Hand-over after the visit to a solar wholesaler

The customer fits out homes and small farms that have a three-phase supply, solar panels and a battery. They want one wall-mounted three-phase hybrid solar inverter, 10 kW at 230/400 V. It joins panels, battery, grid and generator, and keeps a backup load running when the grid fails. Volume is 50,000 a year.

What it connects to is given:
- Panels: three strings of 13 A each, up to 800 V, with 4 mm PV plugs. The installer must be able to cut them off by hand at the unit.
- Battery: 40 to 60 V, wired for 210 A in 95 mm² cable with M10 lugs.
- Grid, load and generator: wires up to 10 mm². It passes 45 A from grid to load.
- All cables come from below. The outside breakers are the installer's.
- Wall bracket: a lip 356 mm wide that needs 12 mm of free depth behind the edge it carries. It holds the unit 22 mm off the wall.

It hangs outdoors, so IP65 for the electronics, with full power in air up to 45 °C. With everything shut, a 12 mm test finger must reach nothing live and no dangerous moving part.

Room on the wall, over everything that sticks out: 490 mm wide, 770 mm high, 290 mm deep without the bracket. Mass is 45 kg at most. Two people lift it, and either one's hold must bear the whole weight if the other slips. The mounting must carry three times the weight.

Installers want to wire it without baring the power electronics. Anything with bearings must be replaceable while the unit hangs.

We build power electronics and have our own sheet-metal shop. The line assembles by hand with straight drivers, so every screw needs a straight approach.

---

**What the connections ask for**

On the AC side, 10,000 W / (3 × 230 V) gives 14.5 A a line, but 45 A may pass from grid to load. The battery side is the heavy one at 210 A. I estimate 650 W of loss at full power from the battery. The strings bring 26 A on one tracker, where two share it, and 13 A on the other. The mechanical cases are one person holding the whole weight, and three times the weight on the bracket.

**Keeping rain out and heat moving**

Blowing outside air through the electronics would lose IP65. So the box is sealed, with an open duct behind it, and the heat sink closes a window in the box's back.

A fanless sink is tempting. At the size limits, beside the magnetics, it could be 345 × 530 mm with 108 mm fins: 27 fins, 3.1 m². The transistors and diodes lose an estimated 570 W at most, with panels and battery both at work; at 3.6 W/m²K that lifts it 51 K above the air. With fans, 1.33 m² at about 20 W/m²K needs 21 K, plus some 5 K for the warming air. The fanless one runs about 25 K hotter and weighs 5 kg more, so fans win. Three 80 mm fans should move about 200 m³/h through the duct, an estimate still to be tested.

The six power chokes and the two transformers lose about 130 W. Inside the box, that would have to leave through 0.6 m² of wall: 130 / (8 × 0.6) = 27 K more for every capacitor. They go outside instead, potted in castings in the air stream. Three finned pots sit below the fans, and two cases stand beside the sink.

**Two storeys of boards**

The boards above the wiring bay cover 0.237 m². A single layer at the width and height limits offers at most 0.236 m², before any gap, so it fails. I stack them. The battery and power boards lie over the sink with their transistors pressed on it. An aluminium carrier 60 mm in front holds the AC, control and supply boards, and screens them from the switching below. The tallest part underneath, a 50 mm capacitor, leaves 10 mm. The price is that the lower boards are reached only after the upper ones and the carrier come off.

**From 50 V to the link**

A 10 kVA transformer at line frequency would weigh more than the whole 45 kg. Two ferrite transformers at 35 kHz do the work, with two turns of foil against eight of litz. Their flux at 60 V is 60 / (4 × 35,000 × 2 × 0.00106 m²) = 0.20 T.

The battery current runs in tinned copper bars of 25 × 4 mm, at 210 / 100 = 2.1 A/mm², and 210 / (16 × 4) = 3.3 A/mm² beside the minus bar's 9 mm hole. Past the first of three taps they narrow to 18 mm, to pass between driver cards and capacitors. A 300 A strip fuse sits in the plus side.

**Cooling transistors at up to 800 V**

All 40 transistors and diodes lie on 1 mm alumina. The sixteen on the battery side are screwed down through their pads. On the high-voltage side a screw hole would shorten the creepage path, so spring combs press four devices at a time on an unpierced pad.

The sink is 6063 with 22 fins of 1.5 mm, skived from a plate that is drilled and tapped while still flat. Its 10 mm base holds blind threads, so no screw opens a leak into the duct. The fins are cut back 15 mm at the top, which leaves the bracket's lip 14 mm.

**A box that stays tight**

The box is 5052 sheet, 2 mm thick: a band wrapped round four corners, welded to a back plate and a front rim. Steel of that gauge would add over 5 kg. The doors are pressed steel, 1.5 mm, which takes spot-welded stiffeners and welded studs.

Two doors let the installer open the wiring bay alone. Both seal on one crossbar of the rim. A flat 2 mm strip would bow away from the foam, so a rectangular tube is welded behind it. The 6 mm foam closes to 3.8 mm, a squeeze of 37% at the screws.

Sink, pots and cases seal on 3 mm foam, held at 2 mm by a steel ring round each screw. Ties pass under small bridges welded to the walls, so no wall is pierced for them.

**The wiring bay**

Cables enter through glands and panel connectors in the floor. The battery lugs rise straight to M10 bolts on insulators. Mains wires of 10 mm² end in rail terminals, and a shelf at the carrier's foot closes the AC board off from the bay. A clear guard covers the battery studs and fuse. A bought four-pole switch, 1000 V and 32 A, isolates the strings from a knob on the side.

**Lifting, hanging and changing fans**

Each side has a folding stainless handle. Fixed ones would stand out 41 mm; folded, the posts stand out 13 mm. The pieces add up to 37 kg, and a load that comes suddenly counts double: 2 × 37 × 9.81 = 726 N on one handle.

The unit hangs by the upper edge of its air outlet, doubled there by a 4 mm plate with a seat at each end. At three times the weight the seats bear 1,089 / (2 × 21.5 × 4) = 6.3 MPa.

The duct fans ride on a tray that draws out sideways below the sink, and their plug comes with it. The inner fan unscrews from the front.

**Making 50,000 a year**

Flat plates, tray, carrier and battery bars are stamped, while the two long wrapped bands are punched on the turret. Pots and cases are die-cast in A380, which asks for draft and cored screw holes. Gaskets are die-cut. Fans, relays, switch, glands, hinges, fuse, terminals and LCD are bought.

**Order of assembly**

1. Weld and coat the box, shroud and doors. Fit glands, connectors and handles.
2. Pot the magnetics. Screw them and the sink on from inside, then add the shroud and the fan tray. Two shroud screws are driven through plugged holes in the rim, to keep the driver straight.
3. Set pads, transistors and clips in open view. Lower the two power boards over the leads and solder from the front.
4. Fit the terminal plate, bars and fuse, then the carrier, the switches and the upper boards.
5. Hang the doors. Test earth bonds, insulation and tightness.

**Check against the brief**

- Size: met. It is 442 mm wide over knob and handle posts, 484 mm with both handles out, 699.5 mm high and 257 mm deep, within 490 × 770 × 290 mm.
- Mass: met. The design figure is 33.6 kg. Adding up pieces and wire gives about 37 kg of the 45 kg allowed, so it has to be weighed; handles and mounting are reckoned with the 37 kg.
- 10 kW: met from the panels by rating: three strings of 13 A give it from 10,650 / 39 = 273 V up. From the battery it needs (10,000 + 650) / 210 = 51 V; at 40 V only about 7.7 kW is left. Is that enough for the buyer? 10 kW there would take 10,650 / 40 = 266 A.
- Strings: the switch, at 1000 V and 32 A, and the connectors, at 1000 V and 39 A, are rated for them. Missed at the supply fed from the link, which uses a small connector listed for 250 V between neighbouring poles. I leave its middle pole empty, and it must be proved at 800 V. Two pitches make 500 V at best, so this feed needs connectors listed for at least 800 V DC, which take more board. Their type, and their room on the power board and the link's supply board, have to be worked out.
- Battery at 210 A: the M10 bolts, bars and fuse are sized for it; temperature rise to be tested.
- Cables from below, with mains wires up to 10 mm²: met, as every entry is in the floor and the rail terminals take 10 mm².
- 45 A passed through: the relays are rated 50 A and the terminals 57 A; temperature rise to be tested.
- Backup load when the grid fails: two relays in series cut the grid off each line, and the inverter then feeds the load with up to 14.5 A a line. The changeover has yet to be proved.
- Full power at 45 °C, and IP65: to be tested.
- Test finger: met for live parts and blades, since the guards' rings leave 4.9 mm. Through the guard's eye a fingertip can touch the smooth turning hub.
- Holding by one handle, and three times the weight on the mounting: to be tested.
- Bracket: met, with an outlet 366 mm wide for the 356 mm lip, and 14 mm of free depth where it needs 12 mm.
- Wiring without baring the power electronics: met by the separate lower door.
- Bearings replaceable on the wall: met for the inner fan, missed for the duct fans in the room given. The duct fans' tray needs about 400 mm free on the hinge side, and the room given leaves 490 − 442 = 48 mm. Can the buyer keep that side free?
- Straight approach for screws: met. Screws for the doors' earth straps would sit 12 mm from the skin and need a slim, short driver, so these straps go on studs welded square to the skin, with nuts driven from behind.
- Volume: the processes suit it; the soldering inside the box remains hand work.

**The link's plug lags behind**

The model that follows still has the small plug. The plug and the handle test both hold up its release.

design.py (build123d, millimetres) builds the pieces and their assembly, and ends with product, the parts list, where each made piece names the folder of its shop programs. Its other words: bodies: what moves as one, the first standing still; joins: how the copies of a body hold; joints: a tree, each at 0 in the pose drawn; flexible: thin and springy; stops: copies that meet at the end of a range; order: each copy with the way it comes from, and how far; show: about six seconds of the product at work; stands: false if it is held, hung or bolted down; mounted: what a wall, door or bench holds; yearly: how many are made in a year; spec: the ratings, loads, sizes and flows of such a product; drives: what moves each axis; tools: tool points with their payload; harnesses: wires and cables with their ends, holds and runs, cut to length. Part 1 of 6:

FILE: design.py
"""Wall-mounted 10 kW three-phase hybrid solar inverter.

+x is the front, -y the side with the switches; x = 0 is the back of the box, z = 0 the tips of the glands.
Pieces that lie parallel to the wall are drawn flat, their x across the unit and their y up it.
A span is (left, right, bottom, top); a spot is (across, up), or (across, up, turn).
"""
import math

from build123d import *


def row(middle, pitch, count):
    return [middle + pitch * (k - (count - 1) / 2) for k in range(count)]


def grid(across, up):
    return [(a, b) for b in up for a in across]


def grown(span, by):
    return span[0] - by, span[1] + by, span[2] - by, span[3] + by


def corners(span, inset):
    inner = grown(span, -inset)
    return grid(inner[:2], inner[2:])


def around(spots, pattern):
    return [(a + da, b + db) for a, b in spots for da, db in pattern]


def moved(spot, by):
    """The spot that lies at an offset from another, and turns with it."""
    turn = sum(spot[2:])
    offset = Vector(by[:2]).rotate(Axis.Z, turn)
    return spot[0] + offset.X, spot[1] + offset.Y, turn + sum(by[2:])


def swung(spots, turn):
    return [(*spot, turn) for spot in spots]


def pins(d, spots):
    return [(spot, d) for spot in spots]


# ---- Threads and pressed-in hardware
PITCH = {3: 0.5, 4: 0.7, 5: 0.8, 6: 1, 8: 1.25, 10: 1.5}
CLEAR = {3: 3.4, 4: 4.5, 5: 5.5, 6: 6.6, 8: 9, 10: 11}
HEXAGON_AF, NUT_H = {4: 7, 6: 10, 8: 13, 10: 16}, 5.2
CLINCH_HOLE = {4: 5.4, 5: 6.4}
CLINCH_BODY = {4: 7.9, 5: 8.7}
STANDOFF_D, CLINCH_SHANK, KNURL, BLIND_NUT_H, BLIND_NUT_THREAD = 7.1, 0.9, 0.2, 8, 6.5  # the knurl is larger than its hole
THREAD_DEPTH = 7.5  # blind threads in aluminium
CONICAL = {3: (3.2, 7, 0.6), 5: (5.3, 11, 1.2), 8: (8.4, 18, 2), 10: (10.5, 23, 2.5)}  # DIN 6796 washers, pressed flat
PLAIN = {3: (3.2, 7, 0.5), 5: (5.3, 10, 1), 6: (6.4, 12, 1.6)}  # ISO 7089 washers
SERRATED = {4: (4.3, 8, 0.5), 5: (5.3, 10, 0.6), 6: (6.4, 11, 0.7)}  # DIN 6798 washers, pressed flat
BONDED = {5: (5.7, 10, 1), 6: (6.7, 11, 1)}  # bonded seals, each under a head
DEVICE_SCREW, CLIP_SCREW, LUG_SCREW = (3, 12), (3, 8), (5, 10)  # with conical washers, which keep the pressure as transistors and lugs warm and cool
BONDING_SCREWS = {6: ["Rail screw"], 8: ["Carrier screw", "Plate screw"], 10: ["Sink screw", "Pot screw", "Case screw"], 16: ["Earth bar screw"]}  # M4, by length; toothed washers lock them and earth what they hold

# ---- Box
BOX_W, BOX_BOTTOM, BOX_TOP, BOX_R = 402, 46, 696, 20
BOX = (-BOX_W / 2, BOX_W / 2, BOX_BOTTOM, BOX_TOP)
BOX_T = 2
SEAM_Z, SEAM_GAP = 236, 1.5
RIM_W, RIM_TOP_W, RIM_SCREW_SIDE, CROSSBAR_W, OPENING_R = 20, 11.5, 30, 36, 6  # the narrow top leaves the shroud's screws in reach
UPPER_OPENING = (BOX[0] + RIM_SCREW_SIDE, BOX[1] - RIM_W, SEAM_Z + CROSSBAR_W / 2, BOX_TOP - RIM_TOP_W)
LOWER_OPENING = (*UPPER_OPENING[:2], BOX_BOTTOM + RIM_W, SEAM_Z - CROSSBAR_W / 2)
CROSSBAR_TUBE, WELD_LAND = (386, 15, 20, 2), 4  # length, height, depth, wall; behind the crossbar, it bears both doors' gaskets

# ---- Doors
FRONT_X, DOOR_W, DOOR_DEPTH, DOOR_LAP, DOOR_R, DOOR_EDGE_R = 165, 422, 16, 3.5, 25, 3
DOORS = (-DOOR_W / 2, DOOR_W / 2, BOX_BOTTOM - DOOR_LAP, BOX_TOP + DOOR_LAP)
UPPER_DOOR, LOWER_DOOR = (*DOORS[:2], SEAM_Z + SEAM_GAP / 2, DOORS[3]), (*DOORS[:3], SEAM_Z - SEAM_GAP / 2)
DOOR_T, DOOR_SWING = 1.5, 146
FOAM_T, FOAM_W, FOAM_MARGIN = 6, 10, 1  # soft foam, squeezed 37% at the screws and 27% where a door bows most
DIMPLE_D, DIMPLE_DEPTH = 12, 2.8  # the dimples and their washers are the gaskets' stops
DOOR_INSIDE_X = FRONT_X - DOOR_T
RIM_X = DOOR_INSIDE_X - DIMPLE_DEPTH - PLAIN[5][2]
DOOR_SCREW_Y, DOOR_SCREW_TURNS = -193, 13
UPPER_SCREWS = grid([DOOR_SCREW_Y], row(466, 194, 3))
LOWER_SCREWS = grid([DOOR_SCREW_Y], row(141, 118, 2))
STIFFENER_L, STIFFENER_FOOT, STIFFENER_LEG, STIFFENER_OFF, STRAP_AT = 340, 20, 20, 28, (60, 11)
STRAP_STUD, STRAP_COLLAR, STRAP_SEAT = (5, 10), (6.5, 0.8), (7, 13, 1.5)  # a weld stud on the stiffener's foot, in reach of a straight driver; the ring round its collar is the lug's seat
STRAP_TIE, TIE_SLOT, TIE_SLOT_PITCH = (120, 12), (7, 2.5), 7  # the strap is tied through two slots, so that its crimp never flexes
HINGE_Z, HINGE_L = (563, 293, 187, 95), 25
HINGE_X, HINGE_T, HINGE_PIN, HINGE_LEAF, HINGE_SCREW_OFF, HINGE_SCREW_PITCH = 144, 2, 4.5, 18, 12, 13
WELD_LEAF_L, WELD_LEAF_FOOT = 50, 16  # an angle, welded to a door's flange and to its face
KNUCKLE_R = HINGE_PIN / 2 + HINGE_T
HINGE_SCREWS = around(grid([HINGE_X - HINGE_SCREW_OFF], HINGE_Z), grid([0], row(0, HINGE_SCREW_PITCH, 2)))

# ---- Display, flush in the upper door
DISPLAY_Z, BEZEL_T, BEZEL_R, BEZEL_PLAY, TAPE_T = 560, 3.5, 12, 0.3, 0.4
RECESS, RECESS_R, RECESS_WALL, MOULD_ROOT_R = 1, 4, 1.5, 0.5
BEZEL, BEZEL_FLANGE = (-85, 85, -75, 75), (-102, 102, -83, 83)
DISPLAY_STUDS, WELD_STUD, STUD_COLLAR, STUD_HOLE = grid(row(0, 190, 2), row(0, 100, 2)), (4, 10), (5.5, 0.8), 6.5  # nuts on weld studs hold the flange; the tape seals it
PANE = (-68, 68, -36, 62)
KEYPAD = (-68, 68, -66, -42)
LCD, LCD_T, LCD_BORDER = (-60.5, 60.5, -33, 43), 5, 5.5
LAMPS, KEYS, KEY_D = grid(row(0, 30, 4), [52]), grid(row(0, 30, 4), [-54]), 15
DISPLAY_BOARD, BEZEL_BOSS_D, BEZEL_BOSS_H = (-82, 82, -74, 74), 6, 7
BEZEL_BOSSES = grid(row(0, 152, 2), row(0, 124, 2))
DISPLAY_X = FRONT_X - BEZEL_T - BEZEL_BOSS_H
DISPLAY_HEADER = (-40, -58)
TAIL_SLOTS, TAIL_SLOT, TAIL_REACH = [(0, LCD[2] - 5, 0), (0, KEYS[0][1], 180)], (15, 2.4), 4  # the tails of LCD and keypad pass through the board

# ---- Handles
HANDLE_X, HANDLE_Z, HANDLE_SPAN, HANDLE_REACH, HANDLE_D, HANDLE_BEND = 40, 426.5, 100, 29.5, 8, 10
POST_D, POST_H, POST_R, POST_SLOT, PIVOT_H = 16, 13, 1.5, 8.6, 7.5
HANDLE_TAIL, HANDLE_CHAMFER, PIVOT_D, PIVOT_EYE, POST_THREAD, POST_STUD = 3.5, 2, 3, 3.2, 6, 15
POST_SEAL, POST_GROOVE = (9, 1.5), (4.1, 6.1, 0, 1.15)  # an O-ring under each post, squeezed 23%
HANDLE_PLATE = (40, HANDLE_SPAN + 40, 3)  # it spreads the posts' leverage over the wall
HANDLE_SWING = (-2, 93)
POST_Z = row(HANDLE_Z, HANDLE_SPAN, 2)

# ---- Power button and DC switch
SWITCH_X, BUTTON_Z, KNOB_Z = 121, 350.5, 265
BUTTON_HEAD_D, BUTTON_HEAD_H, BUTTON_D, BUTTON_RING_D = 29, 3, 15, 19.5
BUTTON_BARREL, BUTTON_HOLE, BUTTON_DEPTH, BUTTON_TAB, BUTTON_TAB_R, BUTTON_TRAVEL = 22, 22.4, 30, 7, 5.5, 2.5  # 22 mm device
KNOB_D, KNOB_SKIRT, KNOB_POINT, GRIP_W, GRIP_TOP, GRIP_NOSE_H, GRIP_TAIL_H = 36, 11, 21, 11, (9.5, 30), 23, 27
KNOB_GAP, KNOB_WALL, KNOB_HUB_Z, KNOB_SEAT = 1, 2, 7, 18
GRIP_POCKET = ((7.4, 13.8, 11), (6.4, 13.3, 11.6))  # cored from below on each side of the hub: width, reach and hub at the mouth and at the top
SPINDLE_D, SPINDLE_FLAT, SPINDLE_TOP, SPINDLE_IN = 8, 6.5, 16, 12  # one flat, so that the knob fits one way only
BUSH_D, BUSH_FLATS, BUSH_H = 16, 14.8, 6
SWITCH_SIDE, SWITCH_HEAD, SWITCH_MOUTH, DECK_T, DECKS = 44, 20, 6, 13, 4
DECK_DEPTHS = [BOX_T + SWITCH_HEAD + DECK_T * (k + 0.5) for k in range(DECKS)]

# ---- Floor: places are (x, y); a gland is (thread, across flats, height, nose), threads x 1.5
BATTERY_GLAND, BATTERY_GLANDS = (50, 60, 46, 45), [(70, -146), (70, -76)]
AC_GLAND, AC_GLANDS = (40, 48, 45, 37), [(82, 64), (62, 132)]  # load, grid
GENERATOR_GLAND, GENERATOR_GLANDS = (32, 36, 37, 29), [(114, 132)]
DATA_GLAND, DATA_GLANDS = (25, 29, 37, 24), [(117.5, -45), (117.5, -111)]  # an RJ45 plug passes each, and its slit insert seals five leads
DUCT_GLAND = (12, 15, 24, 12)
GLAND_FLANGE, GLAND_NECK = 5.5, 3.5
GLAND_STEPS = (0.72, 0.78, 0.87)  # shares of the height: the cap's hexagon ends, its round bead begins, its cone begins
GLAND_THREAD, GLAND_PLAY, LOCKNUT_H = 10, 0.3, 6
PV_MINUS = [(41.5, -16), (70, -16), (41.5, 45)]  # two strings of tracker 1, one of tracker 2
PV_PLUS = around(PV_MINUS, [(0, 27)])
PV_FLANGE_D, PV_BODY_D, PV_H = 24, 18.8, 33
PV_THREAD, PV_TAIL, PV_BARREL_L = 12, 20, 22.5
BREATHER = (118, -152)
EARTH_BOLT = (70, 170)
FLOOR_HOLES = [([EARTH_BOLT], CLEAR[6])] + [(spots, thread + GLAND_PLAY) for spots, thread in (  # gland holes M50, M40, M32, M25 and M12
    (BATTERY_GLANDS, BATTERY_GLAND[0]), (AC_GLANDS, AC_GLAND[0]), (GENERATOR_GLANDS, GENERATOR_GLAND[0]), (DATA_GLANDS, DATA_GLAND[0]), (PV_PLUS + PV_MINUS + [BREATHER], PV_THREAD))]

# ---- Shroud and duct fans
SHROUD_DEPTH, SHROUD_BOTTOM = 90, 206
SHROUD_T, SHROUD_RETURN, SHROUD_FLANGE, SHROUD_EAR, SHROUD_LIP = 1.5, 21, 10, 24, 5
TRAY_Z, RUNNER = SHROUD_BOTTOM + SHROUD_T, (360, 5, 3)  # the tray slides on the shroud's lip and on a runner, up on to the far side's return
TRAY_TOP = TRAY_Z + SHROUD_T
OUTLET, OUTLET_R = (-183, 183, 637, 677), 4  # the wall bracket hooks under its upper edge
HOOK_T, HOOK_INSET, HOOK_FOOT_Z = 4, 4, 612  # a plate doubles that edge and the outlet's sides, clear of the seam
HOOK_SEAT, HOOK_SEAT_DROP = 25, 1  # it rests on the bracket with a seat at each end, so that the span between them isn't bent
WALL_STRIP, WALL_STRIP_T = (*BOX[:2], 587, OUTLET[2]), 0.5
BACK_SLOTS, BACK_SLOT, LIP_RELIEF = grid(row(0, 232, 2), (343, 463)), (16, 11), (3, 11)
SHROUD_EAR_Z = (214, 254)
EAR_SCREWS, RIM_PLUG = grid(row(0, BOX_W - 20, 2), [243.5]), (7, 10, 1.5)  # a key reaches them through plugged holes in the rim: hole, head, lip
SHROUD_SCREWS = grid(row(0, 100, 4), [BOX_TOP - 17]) + EAR_SCREWS
TRAY, TRAY_R = (2 - SHROUD_DEPTH, -0.5, -196, BOX_W / 2 + SHROUD_T), 3
HATCH_TOP, TRAY_END_TOP, TRAY_END_HOLE = 236, 252, 5  # the tray draws out on the hinge side while the unit hangs, and its upturned end shuts the hatch
TRAY_SCREW_X, RETURN_HOLE = (-66, -22), 5.5
TRAY_SCREWS, TRAY_END_SCREWS = grid(TRAY_SCREW_X, [-188.5]), grid(TRAY_SCREW_X, [(HATCH_TOP + TRAY_END_TOP) / 2])
DUCT_FANS = grid([-44], row(23, 92, 3))
DUCT_FAN, INNER_FAN = (80, 71.5, 76.4, 35), (60, 50, 57, 31)  # frame, hole pitch, bore, hub
FAN_T, FAN_FLANGE, FAN_STRUT, FAN_PILOT, FAN_SCREW = 25, 4, 3, 4.3, (5, 10)  # the duct fans' screws form their threads in the frames
FAN_HOLE = CLEAR[FAN_SCREW[0]]
DUCT_FAN_SCREWS = around(DUCT_FANS, grid(row(0, DUCT_FAN[1], 2), row(0, DUCT_FAN[1], 2)))
GUARD_WIRE, GUARD_RINGS = 1.6, row(21, 6.5, 5)
FAN_GLAND = (-167, 246)  # its cable passes the minus bar
FAN_PLUG_AT, FAN_PLUG, PLUG_CLIP, PLUG_AXIS, PLUG_MOUTH = (-60, 184), (16.6, 12), (16, 21, 19), 11, 13  # the receptacle's clip lies just behind the hatch
HATCH_NOTCH = (-15, -7, HATCH_TOP - 8, HATCH_TOP + 12)  # the fans' wires pass it while the tray is drawn out; the tray's end covers it

# ---- Heat sink
SINK, FINS, FIN_PITCH, FIN_T = (-92, 182, 258, 668), 22, 12.8, 1.5
SINK_Y = (SINK[0] + SINK[1]) / 2
SINK_BASE, FIN_H, SINK_LAND, SINK_SCREW_IN, SINK_WINDOW_R = 10, 75, 15, 9, 3
HOOK_ROOM, HOOK_ROOM_Z = 15, 640  # the fins are cut back behind the outlet, for the wall bracket's lip
GASKET_T, GASKET_STOP = 3, (4.1, 8, 2)  # closed-cell EPDM foam, too soft to bow the back plate, squeezed 33% down to a DIN 988 ring round each screw
SEAT_X = -GASKET_STOP[2]
SINK_WINDOW, SINK_SCREW_LINE = grown(SINK, -SINK_LAND), grown(SINK, -SINK_SCREW_IN)
SINK_Z = (SINK[2] + SINK[3]) / 2
SINK_SCREWS = corners(SINK, SINK_SCREW_IN) + grid(SINK_SCREW_LINE[:2], row(SINK_Z, 78, 4)) + grid(row(SINK_Y, 86, 2), SINK_SCREW_LINE[2:])

# ---- Choke pots
POTS = grid(row(0, 106, 3), [145.5])
POT_FLANGE_D, POT_FLANGE_T, POT_EAR_R, POT_CUP_D, POT_CUP_H, POT_CUP_R, POT_H = 105, 5.5, 9.5, 88, 51, 5, 77
POT_FINS, POT_FIN_PITCH, POT_FIN_ROOT, POT_FIN_DRAFT, POT_FIN_D, POT_BEVELS, POT_EAR_BLEND = 9, 8.75, 4.2, 1.1, 103, (10.5, 3.5), 3
POT_SCREW_PITCH = (POT_FINS - 1) * POT_FIN_PITCH  # the outer fins end on the bosses
POT_SCREWS = grid(row(0, POT_SCREW_PITCH, 2), row(0, POT_SCREW_PITCH, 2))
CAST_WALL, CAST_DRAFT, FLANGE_DRAFT, CAST_ROOT_R, BOSS_ROOT_R, FIN_FOOT_R = 3, 1.3, 2, 1, 0.8, 0.6
CAST_BOSS_D, CAST_BOSS_H, CORE_PIN = 9, 11.5, (3.3, 2.9, 9.4)  # the pin cores as deep as the drill goes, so that it stays in the sound skin
POT_DEPTH, POT_WEB = POT_CUP_H - CAST_WALL, 64

# ---- Magnetics cases: transformers below, boost chokes above
CASES, CASE_W = grid([-142], row(SINK_Z, 207, 2)), 86
CASE_L, CASE_H, CASE_R, CASE_FLANGE, CASE_FLANGE_T, CASE_FLANGE_R = 175, 84, 15, (-48, 48, -102, 102), 4, 9
CASE_SCREWS = grid((-24, 36), row(0, 190, 2))  # seen from the front, where the outer ones stand clear of the rim
CASE_BOSSES = [(-across, up) for across, up in CASE_SCREWS]
CASE_DEPTH = CASE_H - CAST_WALL
GASKET_SCREWS = SINK_SCREWS + around(CASES, CASE_SCREWS) + around(POTS, POT_SCREWS)

# ---- Magnetics
LINER_T, LINER_INSET, POTTING_GAP = 0.5, 7.5, 5
CHOKE_RING, CHOKE_BUILD = (62, 32, 30), (4, 7, 5)  # outside, bore, height; copper outside, in the bore, on the faces
FILTER_RING, FILTER_BUILD = (50, 30, 20), (3, 5, 4)
RING_EDGE_R = 2
WINDING_GAP = 2  # the first and the last turn part on the outside
BOOST_CHOKES, TRANSFORMERS = row(0, 54, 3), row(0, 84, 2)
E_WIDTH, E_HEIGHT, E_THICK, E_LEG, E_WINDOW, E_WINDOW_H = 65, 32.5, 27, 19.7, 45, 22.6  # E 65/32/27, two pairs side by side
BOBBIN_PLAY, BOBBIN_WALL, BOBBIN_L, LOW_BUILD, HIGH_BUILD, BOBBIN_CHEEK = 0.3, 1.2, 44.6, 3.5, 5.5, 10.5
BOBBIN_CHEEK_T, BOBBIN_DRAFT, BOBBIN_R, LEAD_NOTCH_W, BARRIER_T = 1.3, 0.55, 0.7, 23, 0.5
LINK_BUILD = LOW_BUILD + BARRIER_T, LOW_BUILD + BARRIER_T + HIGH_BUILD
BOBBIN_BORE = grown((-E_LEG / 2, E_LEG / 2, -E_THICK, E_THICK), BOBBIN_PLAY)
ETD_WIDTH, ETD_HEIGHT, ETD_LEG, ETD_WINDOW, ETD_WINDOW_H, ETD_GAP = 29.8, 15.8, 9.5, 22.7, 11, 0.4  # ETD 29/16/10, lying
FORMER_BORE, FORMER_CHEEK, FORMER_L, FORMER_ROOM, FORMER_AXIS = 9.9, 21.8, 21.8, 19.4, 14
FLYBACK_COILS = (11.8, 16.4, 20)  # diameters of the former's tube, over the primary and over the secondary
LARGE_GROMMET, SMALL_GROMMET = (50, 42), (20, 15)  # hole, bore
BOOST_LEAD_OFF, PROBE_OFF, PROBE = 23, 30, (4, 18)  # from the boost case's middle: the chokes' leads, and a thermistor potted beside the uppermost
POT_GROMMETS, BOOST_GROMMETS, LINK_GROMMETS = around(POTS, [(0, 22)]), around(CASES[1:], grid([-26], BOOST_CHOKES)), around(CASES[:1], grid([0], row(0, 140, 2)))
SMALL_GROMMETS = POT_GROMMETS + BOOST_GROMMETS + LINK_GROMMETS

# ---- Leaded parts: (size, leads)
BOARD_T, HEAVY_BOARD_T, BOARD_HOLE, ACCESS_HOLE, LEAD_PLAY, LEAD_L, PIN_PITCH = 1.6, 2, 4.3, 7.5, 0.3, 3.5, 2.54
TO247_BODY, TO247_T = (-8, 8, -6, 15), 5  # TO-247, about its hole; the middle lead is bent further out, for creepage
TO247 = (None, pins(1.3, [(5.45, 19), (0, 23.5), (-5.45, 19)]))
LINK_CAP = ((35, 50), pins(1.7, grid(row(0, 10, 2), [0])))
BATTERY_CAP = ((18, 35), pins(0.8, grid(row(0, 7.5, 2), [0])))
FILM_CAP = ((32, 17, 28), pins(0.8, grid(row(0, 27.5, 2), [0])))
EARTH_CAP = ((18, 7, 13), pins(0.8, grid(row(0, 15, 2), [0])))
PV_VARISTOR = ((23, 11, 23), pins(1, grid(row(0, 10, 2), [0])))
CHARGE_RESISTOR = ((22, 6, 22), pins(1, grid(row(0, 10, 2), [0])))
BALANCE_CHOKE = ((46, 22, 47), pins(1.2, grid([0], row(0, 15, 2))))
FUSED_VARISTOR = ((23, 9, 23), pins(0.8, grid(row(0, 7.5, 2), [0])))
FEED_FUSE = ((32, 6.4, 6.4), pins(0.8, grid(row(0, 38, 2), [0])))
RELAY = ((32, 27, 28), pins(2.2, grid([-12], (9, -9))) + pins(0.8, grid([12], (5, -5))))  # contact, coil
TEST_RELAY = ((29, 12.7, 15.7), pins(1, grid((-12.2, 7.8, 12.8), row(0, -7.5, 2))))  # in each row an end of the coil and a contact
CHARGE_RELAY = ((29, 13.5, 26.5), TEST_RELAY[1])
LINE_SENSOR = ((22, 14, 17), pins(1, grid(row(4.6, PIN_PITCH, 4), (6.35, -6.35))) + pins(0.5, grid([-9.3], row(0, 1.9, 4))))  # in, out, signals
LEAK_SENSOR = ((26, 44, 28), pins(2, grid((10, -10), row(-6, 8, 4))) + pins(0.5, grid(row(0, PIN_PITCH, 4), [18])))  # four lines, signals
TERMINAL = ((10, 10, 10), pins(1.6, [spot for spot in grid(row(0, 4, 3), row(0, 4, 3)) if any(spot)]))
LAMP = ((3.4, 5.2), pins(0.5, grid(row(0, 2.5, 2), [0])))
FLYBACK = ((35, 35, 25), pins(0.8, grid([-12.7], (15.2, 5.1, -10.2, -15.2)) + grid([12.7], (7.6, -7.6))))  # ETD 29: primary, feedback, output
SIGNAL_TERMINAL = ((35.5, 7, 8.5), pins(0.9, grid(row(0, 3.5, 10), [0])))
DATA_SOCKET = ((16, 16.5, 16.5), pins(0.6, [(x, (5, 2.5)[k % 2]) for k, x in enumerate(row(0, PIN_PITCH / 2, 8))]) + pins(2.9, grid(row(0, 11.4, 2), [-3.9])))
JACK_STEPS, JACK_DEPTH = [(11.9, 6.85), (6.3, 8.45), (4.1, 10.5)], 14  # RJ45 opening of IEC 60603-7: width and height of body, shoulders and latch
D_SHELL, D_PITCH, D_POSTS = (17, 7.9, 6), (2.77, 2.84), grid(row(0, 25, 2), [0])  # DE-9 socket of IEC 60807-3: 16.3 over its round corners, flanks at 10 degrees
D_CONTACTS = grid(row(0, -D_PITCH[0], 5), [D_PITCH[1] / 2]) + grid(row(0, -D_PITCH[0], 4), [-D_PITCH[1] / 2])
SERIAL_SOCKET = ((30.8, 12.5, 6), pins(0.7, D_CONTACTS) + pins(2.9, D_POSTS))
FILTER_D, FILTER_H = FILTER_RING[0] + 2 * FILTER_BUILD[0], FILTER_RING[2] + 2 * FILTER_BUILD[2]
FILTER_CHOKE = ((FILTER_D, FILTER_H), pins(2.2, [moved((0, 0, turn), (FILTER_D / 2 - 0.5, 0))[:2] for turn in row(180, 18, 8)]))  # four ends each side of the gap
TERMINAL_H = TERMINAL[0][2]
SMALL_LUG, LARGE_LUG, LARGE_LUG_RISE = (10, 1.5, 6.8, 20), (14, 2.5, 11, 28), 45  # palm width and thickness, barrel, reach

# ---- What holds the wiring
WIRE = {4: 4.8, 6: 5.5, 35: 10.1, 22: 1.55, "strap": 4.2, "earth": 6.1, "probe": 0.9, "fans": 6}  # outside diameters: silicone by mm2, AWG22, others by their use
SLEEVE, SLEEVE_BORES, LUG_AXIS = 0.6, (5, 7), SMALL_LUG[2] / 2
TIE_BRIDGE, TIE_BRIDGE_T, TIE_BRIDGE_TOP = (38, 8, 6), 1.5, 12  # welded inside the box, so that its walls stay closed
LANCE = (24, 5, 4)  # a tie bridge that is lanced out of the carrier
STRING_Z, LOOM_Y, LOOM_Z, CHANNEL_Z = 80, 189, 248, 501
BRIDGES = {  # by face and loom; one that isn't turned lies level. On the side walls a spot is (x, z), under the top (x, y)
    "duct": {"fans": grid((120, 20, -80), FAN_GLAND[1:])},
    "back": {"strings": grid((14, -56, -140), [STRING_Z]), "pots": grid((-50, 45, 145), [LOOM_Z]) + swung(grid([LOOM_Y], (292, 432, 524)), 90),
             "link": [(-182, 375, 90)], "thermistors": [(-184, 652, 90)]},
    "left": {"strings": [(68, STRING_Z), *swung(grid([SWITCH_X], (126, 178)), 90)], "trackers": [*swung(grid([94], (338, 462)), 90), (72, 506, 45), (48, 560, 90)],
             "fans": swung(grid([66], (295, 385)) + grid([130], (480, 562)), 90)},
    "right": {"pots": [(58, 336, 20), (102, 380, 90)], "earth": [(66, 76), *swung([(118, 122), (94, 190), (100, 284)], 90)], "display": [(128, 612, 90)]},
    "top": {"thermistors": grid([40], (-150, -50, 15))},
}
CARRIER_LANCES = {"signals": [*swung(grid([-131], (312, 392, 462)), 90), (-70, CHANNEL_Z)], "link feed": [(-145, 462, 90)],
                  "battery feed": swung([(-158, 472), (-101, 545), (-72, 622)], 90)}
RIBBON, RIBBON_EXIT, RIBBON_CLAMP, RIBBON_LEVEL = (26, 0.6), 9, (32, 12, 5), 2.5  # a ribbon's room, and its height in a plug and in a clamp
RIBBON_SLOT, RIBBON_SLOT_R, RIBBON_SLOT_Z, COM_FOLD_Z = (-19, 19, -6, 6), 3, 261, 375
BATTERY_RIBBON, COM_RIBBON, COM_LANE_Y = (130, 274), (-16, 209), 54
RIBBON_SLOTS = grid((BATTERY_RIBBON[0], COM_RIBBON[0]), [RIBBON_SLOT_Z])
BATTERY_CLAMPS, COM_CLAMPS = grid(BATTERY_RIBBON[:1], row(385, -85, 3)), [(COM_LANE_Y, 460), ((COM_LANE_Y + COM_RIBBON[0]) / 2, COM_FOLD_Z, 90), (COM_RIBBON[0], 300)]
P_CLIP_D, P_CLIP_W, P_CLIP_T, P_CLIP_HOLE, P_CLIP_REACH = 5, 10, 1.2, 4.4, 10.5
DOOR_CLIPS = [(160, 478, 0), (85, 430, -90)]  # on weld studs below the display; a washer round each stud's collar is the clip's seat
EDGE_STRIP, EDGE_STRIP_Z = (80, 8, 0.8), (170, 305, 525)  # length, leg and wall; they cover the rim's edge where wires cross to the doors
LEAD_POST, LEAD_POST_D = (12, 12, 37), 8  # two carry the longer pair of bridge leads over the battery board, and two the link feed
RING_SPOT, RING_FOOT, RING_SEAT = (100, 396, 90), (18, 18, 2), 4.5  # the four wires from the DC switch pass a ferrite ring, which is tied to the left wall
RING_SECTION, RING_AXIS = (*row(0, FILTER_RING[2], 2), RING_SEAT, RING_SEAT + (FILTER_RING[0] - FILTER_RING[1]) / 2), RING_SEAT + FILTER_RING[0] / 2
TIE_W, TIE_T, TIE_HEAD = 3.6, 1.2, (4.6, 6.2, 6.4)

# ---- Nets of the JST XH headers, from pin 1; on each board those that differ have different numbers of poles
PINS = {
    "12 V": 2 * ["GND"] + 2 * ["+12V"],
    "supply": ["DUCT_FANS", "INNER_FAN"] + 3 * ["GND"] + 3 * ["+12V"],
    "display": ["+12V", "GND", "TO_PANEL", "GND", "FROM_PANEL", "GND"],
    "duct fans": 3 * ["DUCT_12V", "DUCT_FANS_LOW"],
    "inner fan": ["+12V", "INNER_FAN_LOW"],
    "sink": ["T_SINK", "GND"],
    "chokes": ["T_CHOKE", None, "GND"],
    "button": ["BUTTON", "GND", "+12V", "GND"],
    "sensor": ["+5V", "GND", "I_BAT", None, "GND"],
}

# ---- Gate driver card: it stands on edge over two transistors, between their screws and their leads
CARD, CARD_OFF, CARD_BACK, CARD_PIN_H = (-23, 23, 0, 35), 10, 2.5, 4
CARD_PINS = [PIN_PITCH * k for k in (-5.5, -4.5, -1.5, -0.5, 0.5, 1.5, 4.5, 5.5)]  # the two outputs stand apart from the inputs
CARD_HEADER = ((12 * PIN_PITCH, 2.5, 2.5), pins(0.7, grid(CARD_PINS, [0])))

# ---- Power stage on the sink: two banks of four transistors a row
SHORT_PILLAR, TALL_PILLAR, PILLAR_STUD, PILLAR_THREAD = 12, 60, 6, 8
LOWER_X = SEAT_X + SHORT_PILLAR + HEAVY_BOARD_T  # face of the two power boards
BATTERY_BOARD, POWER_BOARD = (-104, 176, 266, 432), (-138, 180, 435, 672)
PAD, LONG_PAD, PAD_T = (-12.5, 12.5, -9, 28), (-50.5, 50.5, -11, 28), 1  # they reach under the leads, for their creepage to the sink; the paste on their faces isn't drawn
CLIP_T, CLIP_R, CLIP_FINGER, CLIP_OFF, CLIP_ROOT = 0.8, 3.2, 10, 18, -15  # a spring comb presses each bank of the link's transistors, 40 N a finger, so that no screw pierces their pad
CLIP_HEEL, CLIP_RUNS = -23, ((10.5, 0), (8.5, 60), (12.5, -6.5), (2.5, 20))  # its middle line: length and slope of foot, riser, finger and tip
LOCATOR, LOCATOR_T, LOCATOR_PLAY = (-10, 100, 274, 645), 0.5, 0.2  # the pads are laid against its edges
DEVICE_PITCH, BANK_PITCH = 10 * PIN_PITCH, 142
CLIP_L = 3 * DEVICE_PITCH + CLIP_FINGER
BANK_Y = row(SINK_Y, BANK_PITCH, 2)
DEVICE_Y = [y for bank in BANK_Y for y in row(bank, DEVICE_PITCH, 4)]
PAIR_Y = [y for bank in BANK_Y for y in row(bank, 2 * DEVICE_PITCH, 2)]
TALL_PILLARS = [(SINK_Y, 282), (-70, 337), (162, 354), *grid((-70, 160), (441, 648))]
BATTERY_PILLARS = TALL_PILLARS[:3] + [(SINK_Y, 424)]
POWER_PILLARS = TALL_PILLARS[3:] + grid([68], (515, 588)) + grid([162.5], (508.5, 576.5))
POWER_STANDOFF, POWER_STANDOFFS = SEAT_X + SHORT_PILLAR, grid([-112], (442, 524, 596)) + [(-120, 666)]  # in the back plate; they earth the strings' varistors
THERMISTOR, THERMISTOR_LUG = (-18, 572), (6.5, 0.8, 4, 16)  # between the hottest transistors
THERMISTOR_SLOT_AT, THERMISTOR_SLOT = (-46.5, THERMISTOR[1]), (16, 7)  # its plug passes through the power board

# ---- Battery board: a full bridge on each bank, its upper switches in the lower row, two transistors to a switch
BRIDGE_Z = 354
MOSFET_Z, (PLUS_Z, MINUS_Z) = row(BRIDGE_Z, 140, 2), row(BRIDGE_Z, 75, 2)
MOSFETS = grid(DEVICE_Y, MOSFET_Z[:1]) + swung(grid(DEVICE_Y, MOSFET_Z[1:]), 180)
BATTERY_BANKS = grid(BANK_Y, MOSFET_Z[:1]) + swung(grid(BANK_Y, MOSFET_Z[1:]), 180)
BATTERY_CARDS = [moved(spot, (0, CARD_OFF)) for spot in BATTERY_BANKS]
BATTERY_CAPS = swung(grid(row(50, 20, 11), row(BRIDGE_Z, 36, 2)), 90)  # good for 114 A of ripple; the bridges draw 103
PLUS_Y, MINUS_Y, MINUS_RISER_Y = BATTERY_GLANDS[1][1], BATTERY_GLANDS[0][1], -114
BAR_TAP_Y, BAR_TAIL_W = (PLUS_Y, SINK_Y, BANK_Y[1]), 18  # past its first tap a bar is narrower, and goes in between driver cards and capacitors
BAR_TERMINALS, BRIDGE_TERMINALS = grid(BAR_TAP_Y, (PLUS_Z, MINUS_Z)), grid(PAIR_Y, [BRIDGE_Z])
BATTERY_FEED, LEAD_POSTS = (-94, 422), [(-88, 369), (30, BRIDGE_Z), *grid((27, PAIR_Y[0]), [426])]

# ---- Power board: a T-type leg in each row of the right bank; in those of the left the transformer bridge, the balancer with the buck-boost, and the two boosts
ROW_Z, FILM_OFF, LEG_OFF = row(536, 68, 3), 37, 31
FILM_Z = [z + FILM_OFF for z in ROW_Z]
POWER_BANKS = grid(BANK_Y, ROW_Z)
IGBTS = grid(DEVICE_Y[:4], ROW_Z[:1]) + grid(DEVICE_Y[4:], ROW_Z)
SIC_MOSFETS = grid(DEVICE_Y[:4], ROW_Z[1:2]) + grid(DEVICE_Y[1:3], ROW_Z[2:])
DIODES = grid(DEVICE_Y[0:4:3], ROW_Z[2:])
POWER_CARDS = [moved(spot, (DEVICE_PITCH / 2, CARD_OFF)) for spot in (IGBTS + SIC_MOSFETS)[::2]]
LINK_CAPS = swung(grid([SINK_Y], row(553, 38, 6)), -90)
DC_FILM_CAPS = grid(row(-9, 34, 2), [*FILM_Z[:2], 652]) + grid(row(107, 34, 2), FILM_Z) + [(-85, 545, 90)]  # bridge, boosts, tracker 1, legs, tracker 2
RESONANT_CAPS = grid([-102], row(476, 18, 3))
PV_VARISTORS = [(-101, 665, 180), (-100, 531, -90), (-111.5, 581)]  # from both plus poles and from minus to earth
DC_SENSORS = [(BANK_Y[0], 450, -90), (-68, 520, -90), (-105, 641, 180), (-109, 551, 180), (-65, 575, 180)]  # transformers, buck-boost, trackers, balancer
BALANCE_CHOKE_AT = (-88, 597, 90)
DC_TERMINALS, LEG_TERMINALS = grid([-129], row(551, 18, 12)), grid([148], [z + LEG_OFF for z in ROW_Z]) + [(BANK_Y[1], 447)]
POWER_RIBBON, LINK_FUSE, LINK_FEED, TEST_RELAY_AT = (122, 663), (173, 472, 90), (74, 443), (171.5, 537, 90)
CLIP_SCREWS = grid(PAIR_Y, [z - CLIP_OFF for z in ROW_Z])
MOSFET_SCREWS = [spot[:2] for spot in MOSFETS]
DEVICE_SCREWS = MOSFET_SCREWS + CLIP_SCREWS + [THERMISTOR]

# ---- Carrier and upper boards
CARRIER_X, CARRIER_T, CARRIER_LIP, CARRIER_STANDOFF, FILM_T = LOWER_X + TALL_PILLAR, 2, 12, 16, 0.25
CARRIER, CARRIER_WING, CARRIER_LEDGE, INNER_FAN_AT = (-122, 178, 246, 672), (-168, -110, 442, 667), (-141, -110, 294, 410), (-135, 635)
SHELF_DEPTH, CHEEK_START, CHEEK_ENDS, CHEEK_H = 83, 7, (25, 67), 44  # its foot turns forward and up at both ends, and shuts the mains off from the wiring bay
SHELF_Y = (CARRIER[0] + 17, CARRIER[1] - 3 * CARRIER_T)  # in front of the left cheek the DC switch has room to come out
SHELF_GROMMET, SHELF_LUG = (9.5, 7), (125, 140)  # hole and bore; (x, y) of its earth lug
INNER_FAN_SCREWS = around([INNER_FAN_AT], grid(row(0, INNER_FAN[1], 2), row(0, INNER_FAN[1], 2)))
FILM_X, UPPER_X = CARRIER_X + CARRIER_T + FILM_T, CARRIER_X + CARRIER_STANDOFF  # face of the film, back of the upper boards
AC_BOARD, CONTROL_BOARD, LINK_SUPPLY_BOARD, SUPPLY_BOARD = (-116, 172, 264, 496), (10, 172, 506, 666), (-100, 0, 506, 572), (-100, 0, 576, 666)
MAINS_SUPPLY_AT = (-102, 503, 90)  # a second board like the link's stands on end, by its first corner
AC_STANDOFFS = grid((-108, 76, 164), [292]) + grid((-64, 36, 164), [402]) + grid((-108, 36, 164), [488]) + [(-34, 274)]
FEED_CLIP = AC_STANDOFFS[6]  # its screw holds the mains feed's clip too
LINK_SUPPLY_STANDOFFS, SUPPLY_STANDOFFS, CONTROL_STANDOFFS = corners(LINK_SUPPLY_BOARD, 8), corners(SUPPLY_BOARD, 8), corners(CONTROL_BOARD, 8)
MAINS_SUPPLY_ORIGIN = moved(MAINS_SUPPLY_AT, (-LINK_SUPPLY_BOARD[0], -LINK_SUPPLY_BOARD[2]))
LIGHT_STANDOFFS = LINK_SUPPLY_STANDOFFS + [moved(MAINS_SUPPLY_ORIGIN, spot)[:2] for spot in LINK_SUPPLY_STANDOFFS] + SUPPLY_STANDOFFS + CONTROL_STANDOFFS
CARRIER_STANDOFFS = AC_STANDOFFS + LIGHT_STANDOFFS
AC_RIBBON = (90, 486)
CONTROL_RIBBONS = [(POWER_RIBBON[0], 659), *grid((BATTERY_RIBBON[0], AC_RIBBON[0], COM_LANE_Y), [516])]  # to the power, battery, AC and communication boards; the first three stand in line with their mates
SUPPLY_OUTLET, CONTROL_INLET, PANEL_HEADER = (-31, 586), (32, 586), (154, 636)
SUPPLY_FEEDS, SUPPLY_TIES = grid([-88], row(586, 108, 2)), [(-52, 566), (-18, 597), (-72, 582)]  # on the link's board, and on the battery's
FAN_HEADERS = grid((-86, -66), [604])  # duct fans, inner fan
FLYBACKS = around(SUPPLY_FEEDS, [(56, 0)])
CONTROL_HEADERS = swung(grid([16], (530, 549)), 90) + grid((66, 48), [660])  # button, battery current sensor, thermistors of sink and chokes

# ---- AC board: the filter runs from right to left along the top; below it a row of relays for each line
AC_X = UPPER_X + HEAVY_BOARD_T
FILTER_TERMINALS, PORT_TERMINALS = grid([152], row(445, 18, 4)), grid(row(76, 16, 12), [274])
SHELF_GROMMETS = [(AC_X + TERMINAL_H + LUG_AXIS, y) for y, _ in PORT_TERMINALS]
LINE_SENSORS, LOAD_SENSORS, FILTER_CAPS = swung(grid([124], row(443, 27, 3)), -90), grid(row(2, 28, 3), [293]), grid((86, -68), row(443, 22, 3))
LEAK_SENSOR_AT, FILTER_CHOKE_AT = (44, 449), (-10, 448, 90)
RELAY_Y, RELAY_Z = row(36, 58, 5), row(351, 30, 3)  # columns: inverter, load, generator, and two in series for the grid
NEUTRAL_RELAYS = swung(grid(row(-72, 28, 2), [283]), 90)
RELAYS = grid(RELAY_Y, RELAY_Z) + NEUTRAL_RELAYS
CHARGE_RELAY_AT, CHARGE_RESISTOR_AT, MAINS_FEED = (-94, 429, -90), (-109, 424, 90), (-50, 386)
AC_VARISTORS, EARTH_CAP_AT = grid([*row(121, 24, 3), 56], [292]), (54, 404)

# ---- Wiring bay
BAY_PLATE, BAY_STANDOFF, BAY_T = (-170, 177, 92, 226), 16, 1.5
BAY_X = BAY_STANDOFF + BAY_T
BAY_STANDOFFS = grid((-164, -53, 53, 170), [100]) + grid((-110, 34, 170), [214])
INSULATOR_H, INSULATOR_D, INSULATOR_THREAD = 40, 32, 14
BAR_W, BAR_T, BAR_R, BAR_STEP_Z, BAR_END, BAR_JOG_Z = 25, 4, 5, 234, 11, (250, 282)
BAR_X = BAY_X + INSULATOR_H
POLE_Z, POLE_BOLT = 126, 10  # a DIN 46235 lug of 95 mm2 comes straight up from its gland, and an M10 bolt holds it to the bar, in an insulator of its own

BATTERY_POLES = grid((PLUS_Y, MINUS_Y), [POLE_Z])
FUSE_Z, FUSE_PITCH, FUSE_BLADE, FUSE_BODY = 157.5, 50.8, (16, 68, 2), (19, 27, 11)  # strip fuse 50.8
INSULATORS = [(PLUS_Y, FUSE_Z), (PLUS_Y, FUSE_Z + FUSE_PITCH), (MINUS_Y, FUSE_Z)]
PLUS_RISER = [(PLUS_Y, FUSE_Z + FUSE_PITCH - BAR_END)]
MINUS_RISER = [(MINUS_Y, POLE_Z - BAR_W / 2), (MINUS_Y, BAR_JOG_Z[0]), (MINUS_RISER_Y, BAR_JOG_Z[1])]
PLUS_HOLES, MINUS_HOLES = [(INSULATORS[1], CLEAR[8])], [(INSULATORS[2], CLEAR[8]), (BATTERY_POLES[1], CLEAR[POLE_BOLT])]
BAR_DROP = BAR_X - LOWER_X - TERMINAL_H
SENSOR_AT, SENSOR, SENSOR_FOOT_T, SENSOR_SCREWS = (MINUS_Y, 204), (48, 16, 56), 3, grid(row(0, 35, 2), [-14])
SENSOR_SOCKET, SENSOR_SOCKET_AT = (12.5, 5, 5.9), (14, SENSOR[1] / 2, 50.5)  # for a JST XH plug of 4 poles, from above
RAIL_AT, RAIL_L, RAIL_H = (100, 168), 148, 7.5  # DIN rail 35 x 7.5
RAIL_SCREWS = around([RAIL_AT], grid(row(0, 100, 2), [0]))
BLOCK_W, BLOCK_H, BLOCK_MOUTH, BLOCK_MOUTH_DEPTH, END_STOP_W = 10.2, 47.7, 17, 8, 8
BLOCK_Y = row(RAIL_AT[0], BLOCK_W, 12)  # load, generator, grid: L1, L2, L3 and N each
END_STOP_Y = row(RAIL_AT[0], len(BLOCK_Y) * BLOCK_W + END_STOP_W, 2)
EARTH_BAR_AT, EARTH_BAR = (112, 116), (124, 12, 10)
EARTH_TAPS, EARTH_FIXINGS = grid(row(0, 14, 7), [0]), grid(row(0, 112, 2), [0])
COM_BOARD, COM_STANDOFF = (-58, 26, 105, 217), 20
COM_STANDOFFS = corners(COM_BOARD, 7)
DATA_SOCKETS = grid(row(COM_RIBBON[0], 17, 4), [132])  # battery, parallel units, meter, demand response
SERIAL_SOCKET_AT, SIGNAL_TERMINAL_AT = (-6, 155), (COM_RIBBON[0], 110)
COM_X = BAY_STANDOFF + COM_STANDOFF + BOARD_T
BAY_NUTS = RAIL_SCREWS + around([EARTH_BAR_AT], EARTH_FIXINGS) + around([SENSOR_AT], SENSOR_SCREWS)
GUARD_PILLARS, GUARD_PILLAR, GUARD_T = [BAY_STANDOFFS[k] for k in (0, 1, 4)], 70, 2
GUARD_EDGE = 6
FINGER_GUARD = grown((GUARD_PILLARS[0][0], PLUS_Y + 14, GUARD_PILLARS[1][1], GUARD_PILLARS[2][1]), GUARD_EDGE)

# ---- What is soldered to each board as a piece of its own: package and spots. The boards' programs place the small parts and the headers
SOLDERED = {
    "Battery board": {
        "MOSFET": (TO247, MOSFETS), "Card header": (CARD_HEADER, BATTERY_CARDS), "Battery capacitor": (BATTERY_CAP, BATTERY_CAPS),
        "Board terminal": (TERMINAL, BAR_TERMINALS + BRIDGE_TERMINALS)},
    "Power board": {
        "IGBT": (TO247, IGBTS), "SiC MOSFET": (TO247, SIC_MOSFETS), "Boost diode": (TO247, DIODES), "Card header": (CARD_HEADER, POWER_CARDS), "Link capacitor": (LINK_CAP, LINK_CAPS),
        "DC film capacitor": (FILM_CAP, DC_FILM_CAPS), "PV varistor": (PV_VARISTOR, PV_VARISTORS), "Line current sensor": (LINE_SENSOR, DC_SENSORS),
        "Board terminal": (TERMINAL, DC_TERMINALS + LEG_TERMINALS), "Feed fuse": (FEED_FUSE, [LINK_FUSE]),
        "Resonant capacitor": (FILM_CAP, RESONANT_CAPS), "Balance choke": (BALANCE_CHOKE, [BALANCE_CHOKE_AT]), "Test relay": (TEST_RELAY, [TEST_RELAY_AT])},
    "AC board": {
        "Relay": (RELAY, RELAYS), "AC varistor": (FUSED_VARISTOR, AC_VARISTORS), "Filter capacitor": (FILM_CAP, FILTER_CAPS), "Earth capacitor": (EARTH_CAP, [EARTH_CAP_AT]),
        "Line current sensor": (LINE_SENSOR, LINE_SENSORS + LOAD_SENSORS), "Residual current sensor": (LEAK_SENSOR, [LEAK_SENSOR_AT]), "Filter winding": (FILTER_CHOKE, [FILTER_CHOKE_AT]),
        "Charge relay": (CHARGE_RELAY, [CHARGE_RELAY_AT]), "Charge resistor": (CHARGE_RESISTOR, [CHARGE_RESISTOR_AT]),
        "Board terminal": (TERMINAL, FILTER_TERMINALS + PORT_TERMINALS)},
    "Communication board": {
        "Data socket": (DATA_SOCKET, DATA_SOCKETS), "Serial socket": (SERIAL_SOCKET, [SERIAL_SOCKET_AT]), "Signal terminal": (SIGNAL_TERMINAL, [SIGNAL_TERMINAL_AT])},
    "Display board": {"Status LED": (LAMP, LAMPS)},
    **dict.fromkeys(("Link supply board", "Mains supply board"), {"Flyback former": (FLYBACK, FLYBACKS[:1])}),
    "Supply board": {"Flyback former": (FLYBACK, FLYBACKS[1:])},
    "Control board": {},
}

UP, DOWN = (Align.CENTER, Align.CENTER, Align.MIN), (Align.CENTER, Align.CENTER, Align.MAX)


# ================================================================ Places: a piece's z points to the front, rear, side or floor

def front(x, y=0, z=0, turn=0):
    return Location(Plane((x, y, z), (0, 1, 0), (1, 0, 0))) * Rot(0, 0, turn)


def rear(x, y=0, z=0):
    return Location(Plane((x, y, z), (0, -1, 0), (-1, 0, 0)))


def side(hand, x, z, out=0):
    return Location(Plane((x, hand * (BOX_W / 2 + out), z), (1, 0, 0), (0, hand, 0)))


def below(x, y, z=BOX_BOTTOM):
    return Location(Plane((x, y, z), (0, 1, 0), (0, 0, -1)))


def fronts(x, spots, turn=0):
    return [front(x, *spot[:2], turn + sum(spot[2:])) for spot in spots]


def rears(x, spots):
    return [rear(x, *spot) for spot in spots]


def behind(place, depth):
    return place * Pos(0, 0, -depth) * Rot(180, 0, 0)


# ================================================================ Features that many pieces share

def panel(span, radius=0, mode=Mode.ADD):
    left, right, bottom, top = span
    with Locations(((left + right) / 2, (bottom + top) / 2)):
        if radius:
            RectangleRounded(right - left, top - bottom, radius, mode=mode)
        else:
            Rectangle(right - left, top - bottom, mode=mode)


def discs(spots, d, mode=Mode.ADD):
    with Locations(*spots):
        Circle(d / 2, mode=mode)


def holes(spots, d):
    discs(spots, d, Mode.SUBTRACT)


def blind_threads(places, d):
    with Locations(*places):
        CounterBoreHole((d - PITCH[d]) / 2, d / 2, THREAD_DEPTH, THREAD_DEPTH + 1.5 * PITCH[d])


def folded(plane, middle, thickness, radius):
    """Section of a bent sheet, from the corners of its middle line and its inside radius."""
    with BuildSketch(plane) as section:
        with BuildLine():
            FilletPolyline(*middle, radius=radius + thickness / 2)
        trace(line_width=thickness)
    return section.sketch


def lances(places, thickness):
    """Tie bridges, cut along both sides and pushed up out of a sheet; each place lies on its face."""
    length, width, height = LANCE
    for drop, mode in ((0, Mode.ADD), (thickness, Mode.SUBTRACT)):
        with BuildSketch(*[Plane(place * Pos(0, 0, -drop) * Rot(90, 0, 0)) for place in places], mode=Mode.PRIVATE) as humps:
            Trapezoid(length + (thickness - 2 * drop) * math.tan(math.pi / 8), height, 45, align=(Align.CENTER, Align.MIN))
        extrude(humps.sketch, width / 2, both=True, mode=mode)


def turned(*outline):
    """Half section (r, z) of a round piece."""
    with BuildSketch(Plane.XZ) as section:
        Polygon(*outline, align=None)
    return section.sketch


def hexagon(flats, z, height):
    with BuildPart() as body:
        with Locations((0, 0, z)):
            Cylinder(0.59 * flats, height, align=UP)
        chamfer(body.edges().filter_by(GeomType.CIRCLE), min(0.08 * flats, height / 4))
        with BuildSketch(Plane.XY.offset(z)):
            RegularPolygon(flats / 2, 6, major_radius=False)
        extrude(amount=height, mode=Mode.INTERSECT)
    return body.part


# ================================================================ Box

def make_box_band():
    with BuildPart() as band:
        with BuildSketch(Plane.YZ.offset(BOX_T)):
            panel(BOX, BOX_R)
            panel(grown(BOX, -BOX_T), BOX_R - BOX_T, Mode.SUBTRACT)
        extrude(amount=RIM_X - 2 * BOX_T)
        with BuildSketch(Plane.XY.offset(BOX_BOTTOM)):
            for spots, d in FLOOR_HOLES:
                discs(spots, d)
        extrude(amount=BOX_T, mode=Mode.SUBTRACT)
        with BuildSketch(Plane.XZ):  # switch side
            discs(grid([HANDLE_X], POST_Z), CLEAR[6])
            discs([(SWITCH_X, BUTTON_Z)], BUTTON_HOLE)
            with Locations((SWITCH_X, KNOB_Z)):
                add(flatted(BUSH_D + GLAND_PLAY, BUSH_FLATS + GLAND_PLAY))
        extrude(amount=BOX_W / 2, mode=Mode.SUBTRACT)
        with BuildSketch(Plane.XZ):  # hinge side
            discs(grid([HANDLE_X], POST_Z), CLEAR[6])
            discs(HINGE_SCREWS, CLINCH_HOLE[4])
        extrude(amount=-BOX_W / 2, mode=Mode.SUBTRACT)
    return band.part


def make_back_plate():
    with BuildPart() as plate:
        with BuildSketch():
            panel(BOX, BOX_R)
            panel(SINK_WINDOW, SINK_WINDOW_R, Mode.SUBTRACT)
            holes(GASKET_SCREWS, CLEAR[4])
            holes(SHROUD_SCREWS, CLEAR[5] + 0.5)  # more play for holes across bends
            holes(BAY_STANDOFFS + POWER_STANDOFFS, STANDOFF_D)
            holes(CASES[:1], LARGE_GROMMET[0])
            holes(SMALL_GROMMETS, SMALL_GROMMET[0])
            holes([FAN_GLAND], DUCT_GLAND[0] + GLAND_PLAY)
        extrude(amount=BOX_T)
    return plate.part


def make_front_rim():
    with BuildPart() as rim:
        with BuildSketch():
            panel(BOX, BOX_R)
            panel(UPPER_OPENING, OPENING_R, Mode.SUBTRACT)
            panel(LOWER_OPENING, OPENING_R, Mode.SUBTRACT)
            holes(UPPER_SCREWS + LOWER_SCREWS, CLINCH_HOLE[5])
            holes(EAR_SCREWS, RIM_PLUG[0])
        extrude(amount=BOX_T)
    return rim.part


def make_crossbar_tube():
    """The face that is welded to the rim lies on z = 0."""
    length, height, depth, wall = CROSSBAR_TUBE
    section = (-height / 2, height / 2, 0, depth)
    with BuildPart() as tube:
        with BuildSketch(Plane.YZ):
            panel(section)
            panel(grown(section, -wall), mode=Mode.SUBTRACT)
        extrude(amount=length / 2, both=True)
    return tube.part


def make_tie_bridge():
    """A wire lies along it, and its tie passes under it."""
    length, width, height = TIE_BRIDGE
    low, high = TIE_BRIDGE_T / 2, height - TIE_BRIDGE_T / 2
    half = [(TIE_BRIDGE_TOP / 2, high), (TIE_BRIDGE_TOP / 2 + high - low, low), (length / 2, low)]
    with BuildPart() as bridge:
        extrude(folded(Plane.XZ, [(-x, z) for x, z in half[::-1]] + half, TIE_BRIDGE_T, TIE_BRIDGE_T), width / 2, both=True)
    return bridge.part


# ================================================================ Doors and display

def door_form(inset, screws):
    """All that lies behind a door's outer skin (z = 0), or behind its inner one."""
    with BuildPart() as form:
        with BuildSketch(Plane.XY.offset(-inset)):
            panel(grown(DOORS, -inset), DOOR_R - inset)
        extrude(amount=-2 * DOOR_DEPTH)
        fillet(form.edges().group_by(Axis.Z)[-1], DOOR_EDGE_R - inset)
        with Locations(*[(*spot, -inset) for spot in screws]):
            floor = DIMPLE_D / 2 + inset * math.tan(math.radians(22.5))
            Cone(floor, floor + DIMPLE_DEPTH, DIMPLE_DEPTH, align=DOWN, mode=Mode.SUBTRACT)
    return form.part


def door(span, screws):
    """A pressed pan, open toward the other door."""
    with BuildPart() as pan:
        add(door_form(0, screws))
        add(door_form(DOOR_T, screws), mode=Mode.SUBTRACT)
        with BuildSketch():
            panel(span)
        extrude(amount=-DOOR_DEPTH, mode=Mode.INTERSECT)
        with Locations(*screws):
            Hole(CLEAR[5] / 2)
    return pan.part


def make_upper_door():
    with BuildPart() as upper:
        add(door(UPPER_DOOR, UPPER_SCREWS))
        with BuildSketch(), Locations((0, DISPLAY_Z)):
            panel(grown(BEZEL, BEZEL_PLAY), BEZEL_R + BEZEL_PLAY)
        extrude(amount=-DOOR_T, mode=Mode.SUBTRACT)
    return upper.part


def make_lower_door():
    return door(LOWER_DOOR, LOWER_SCREWS)
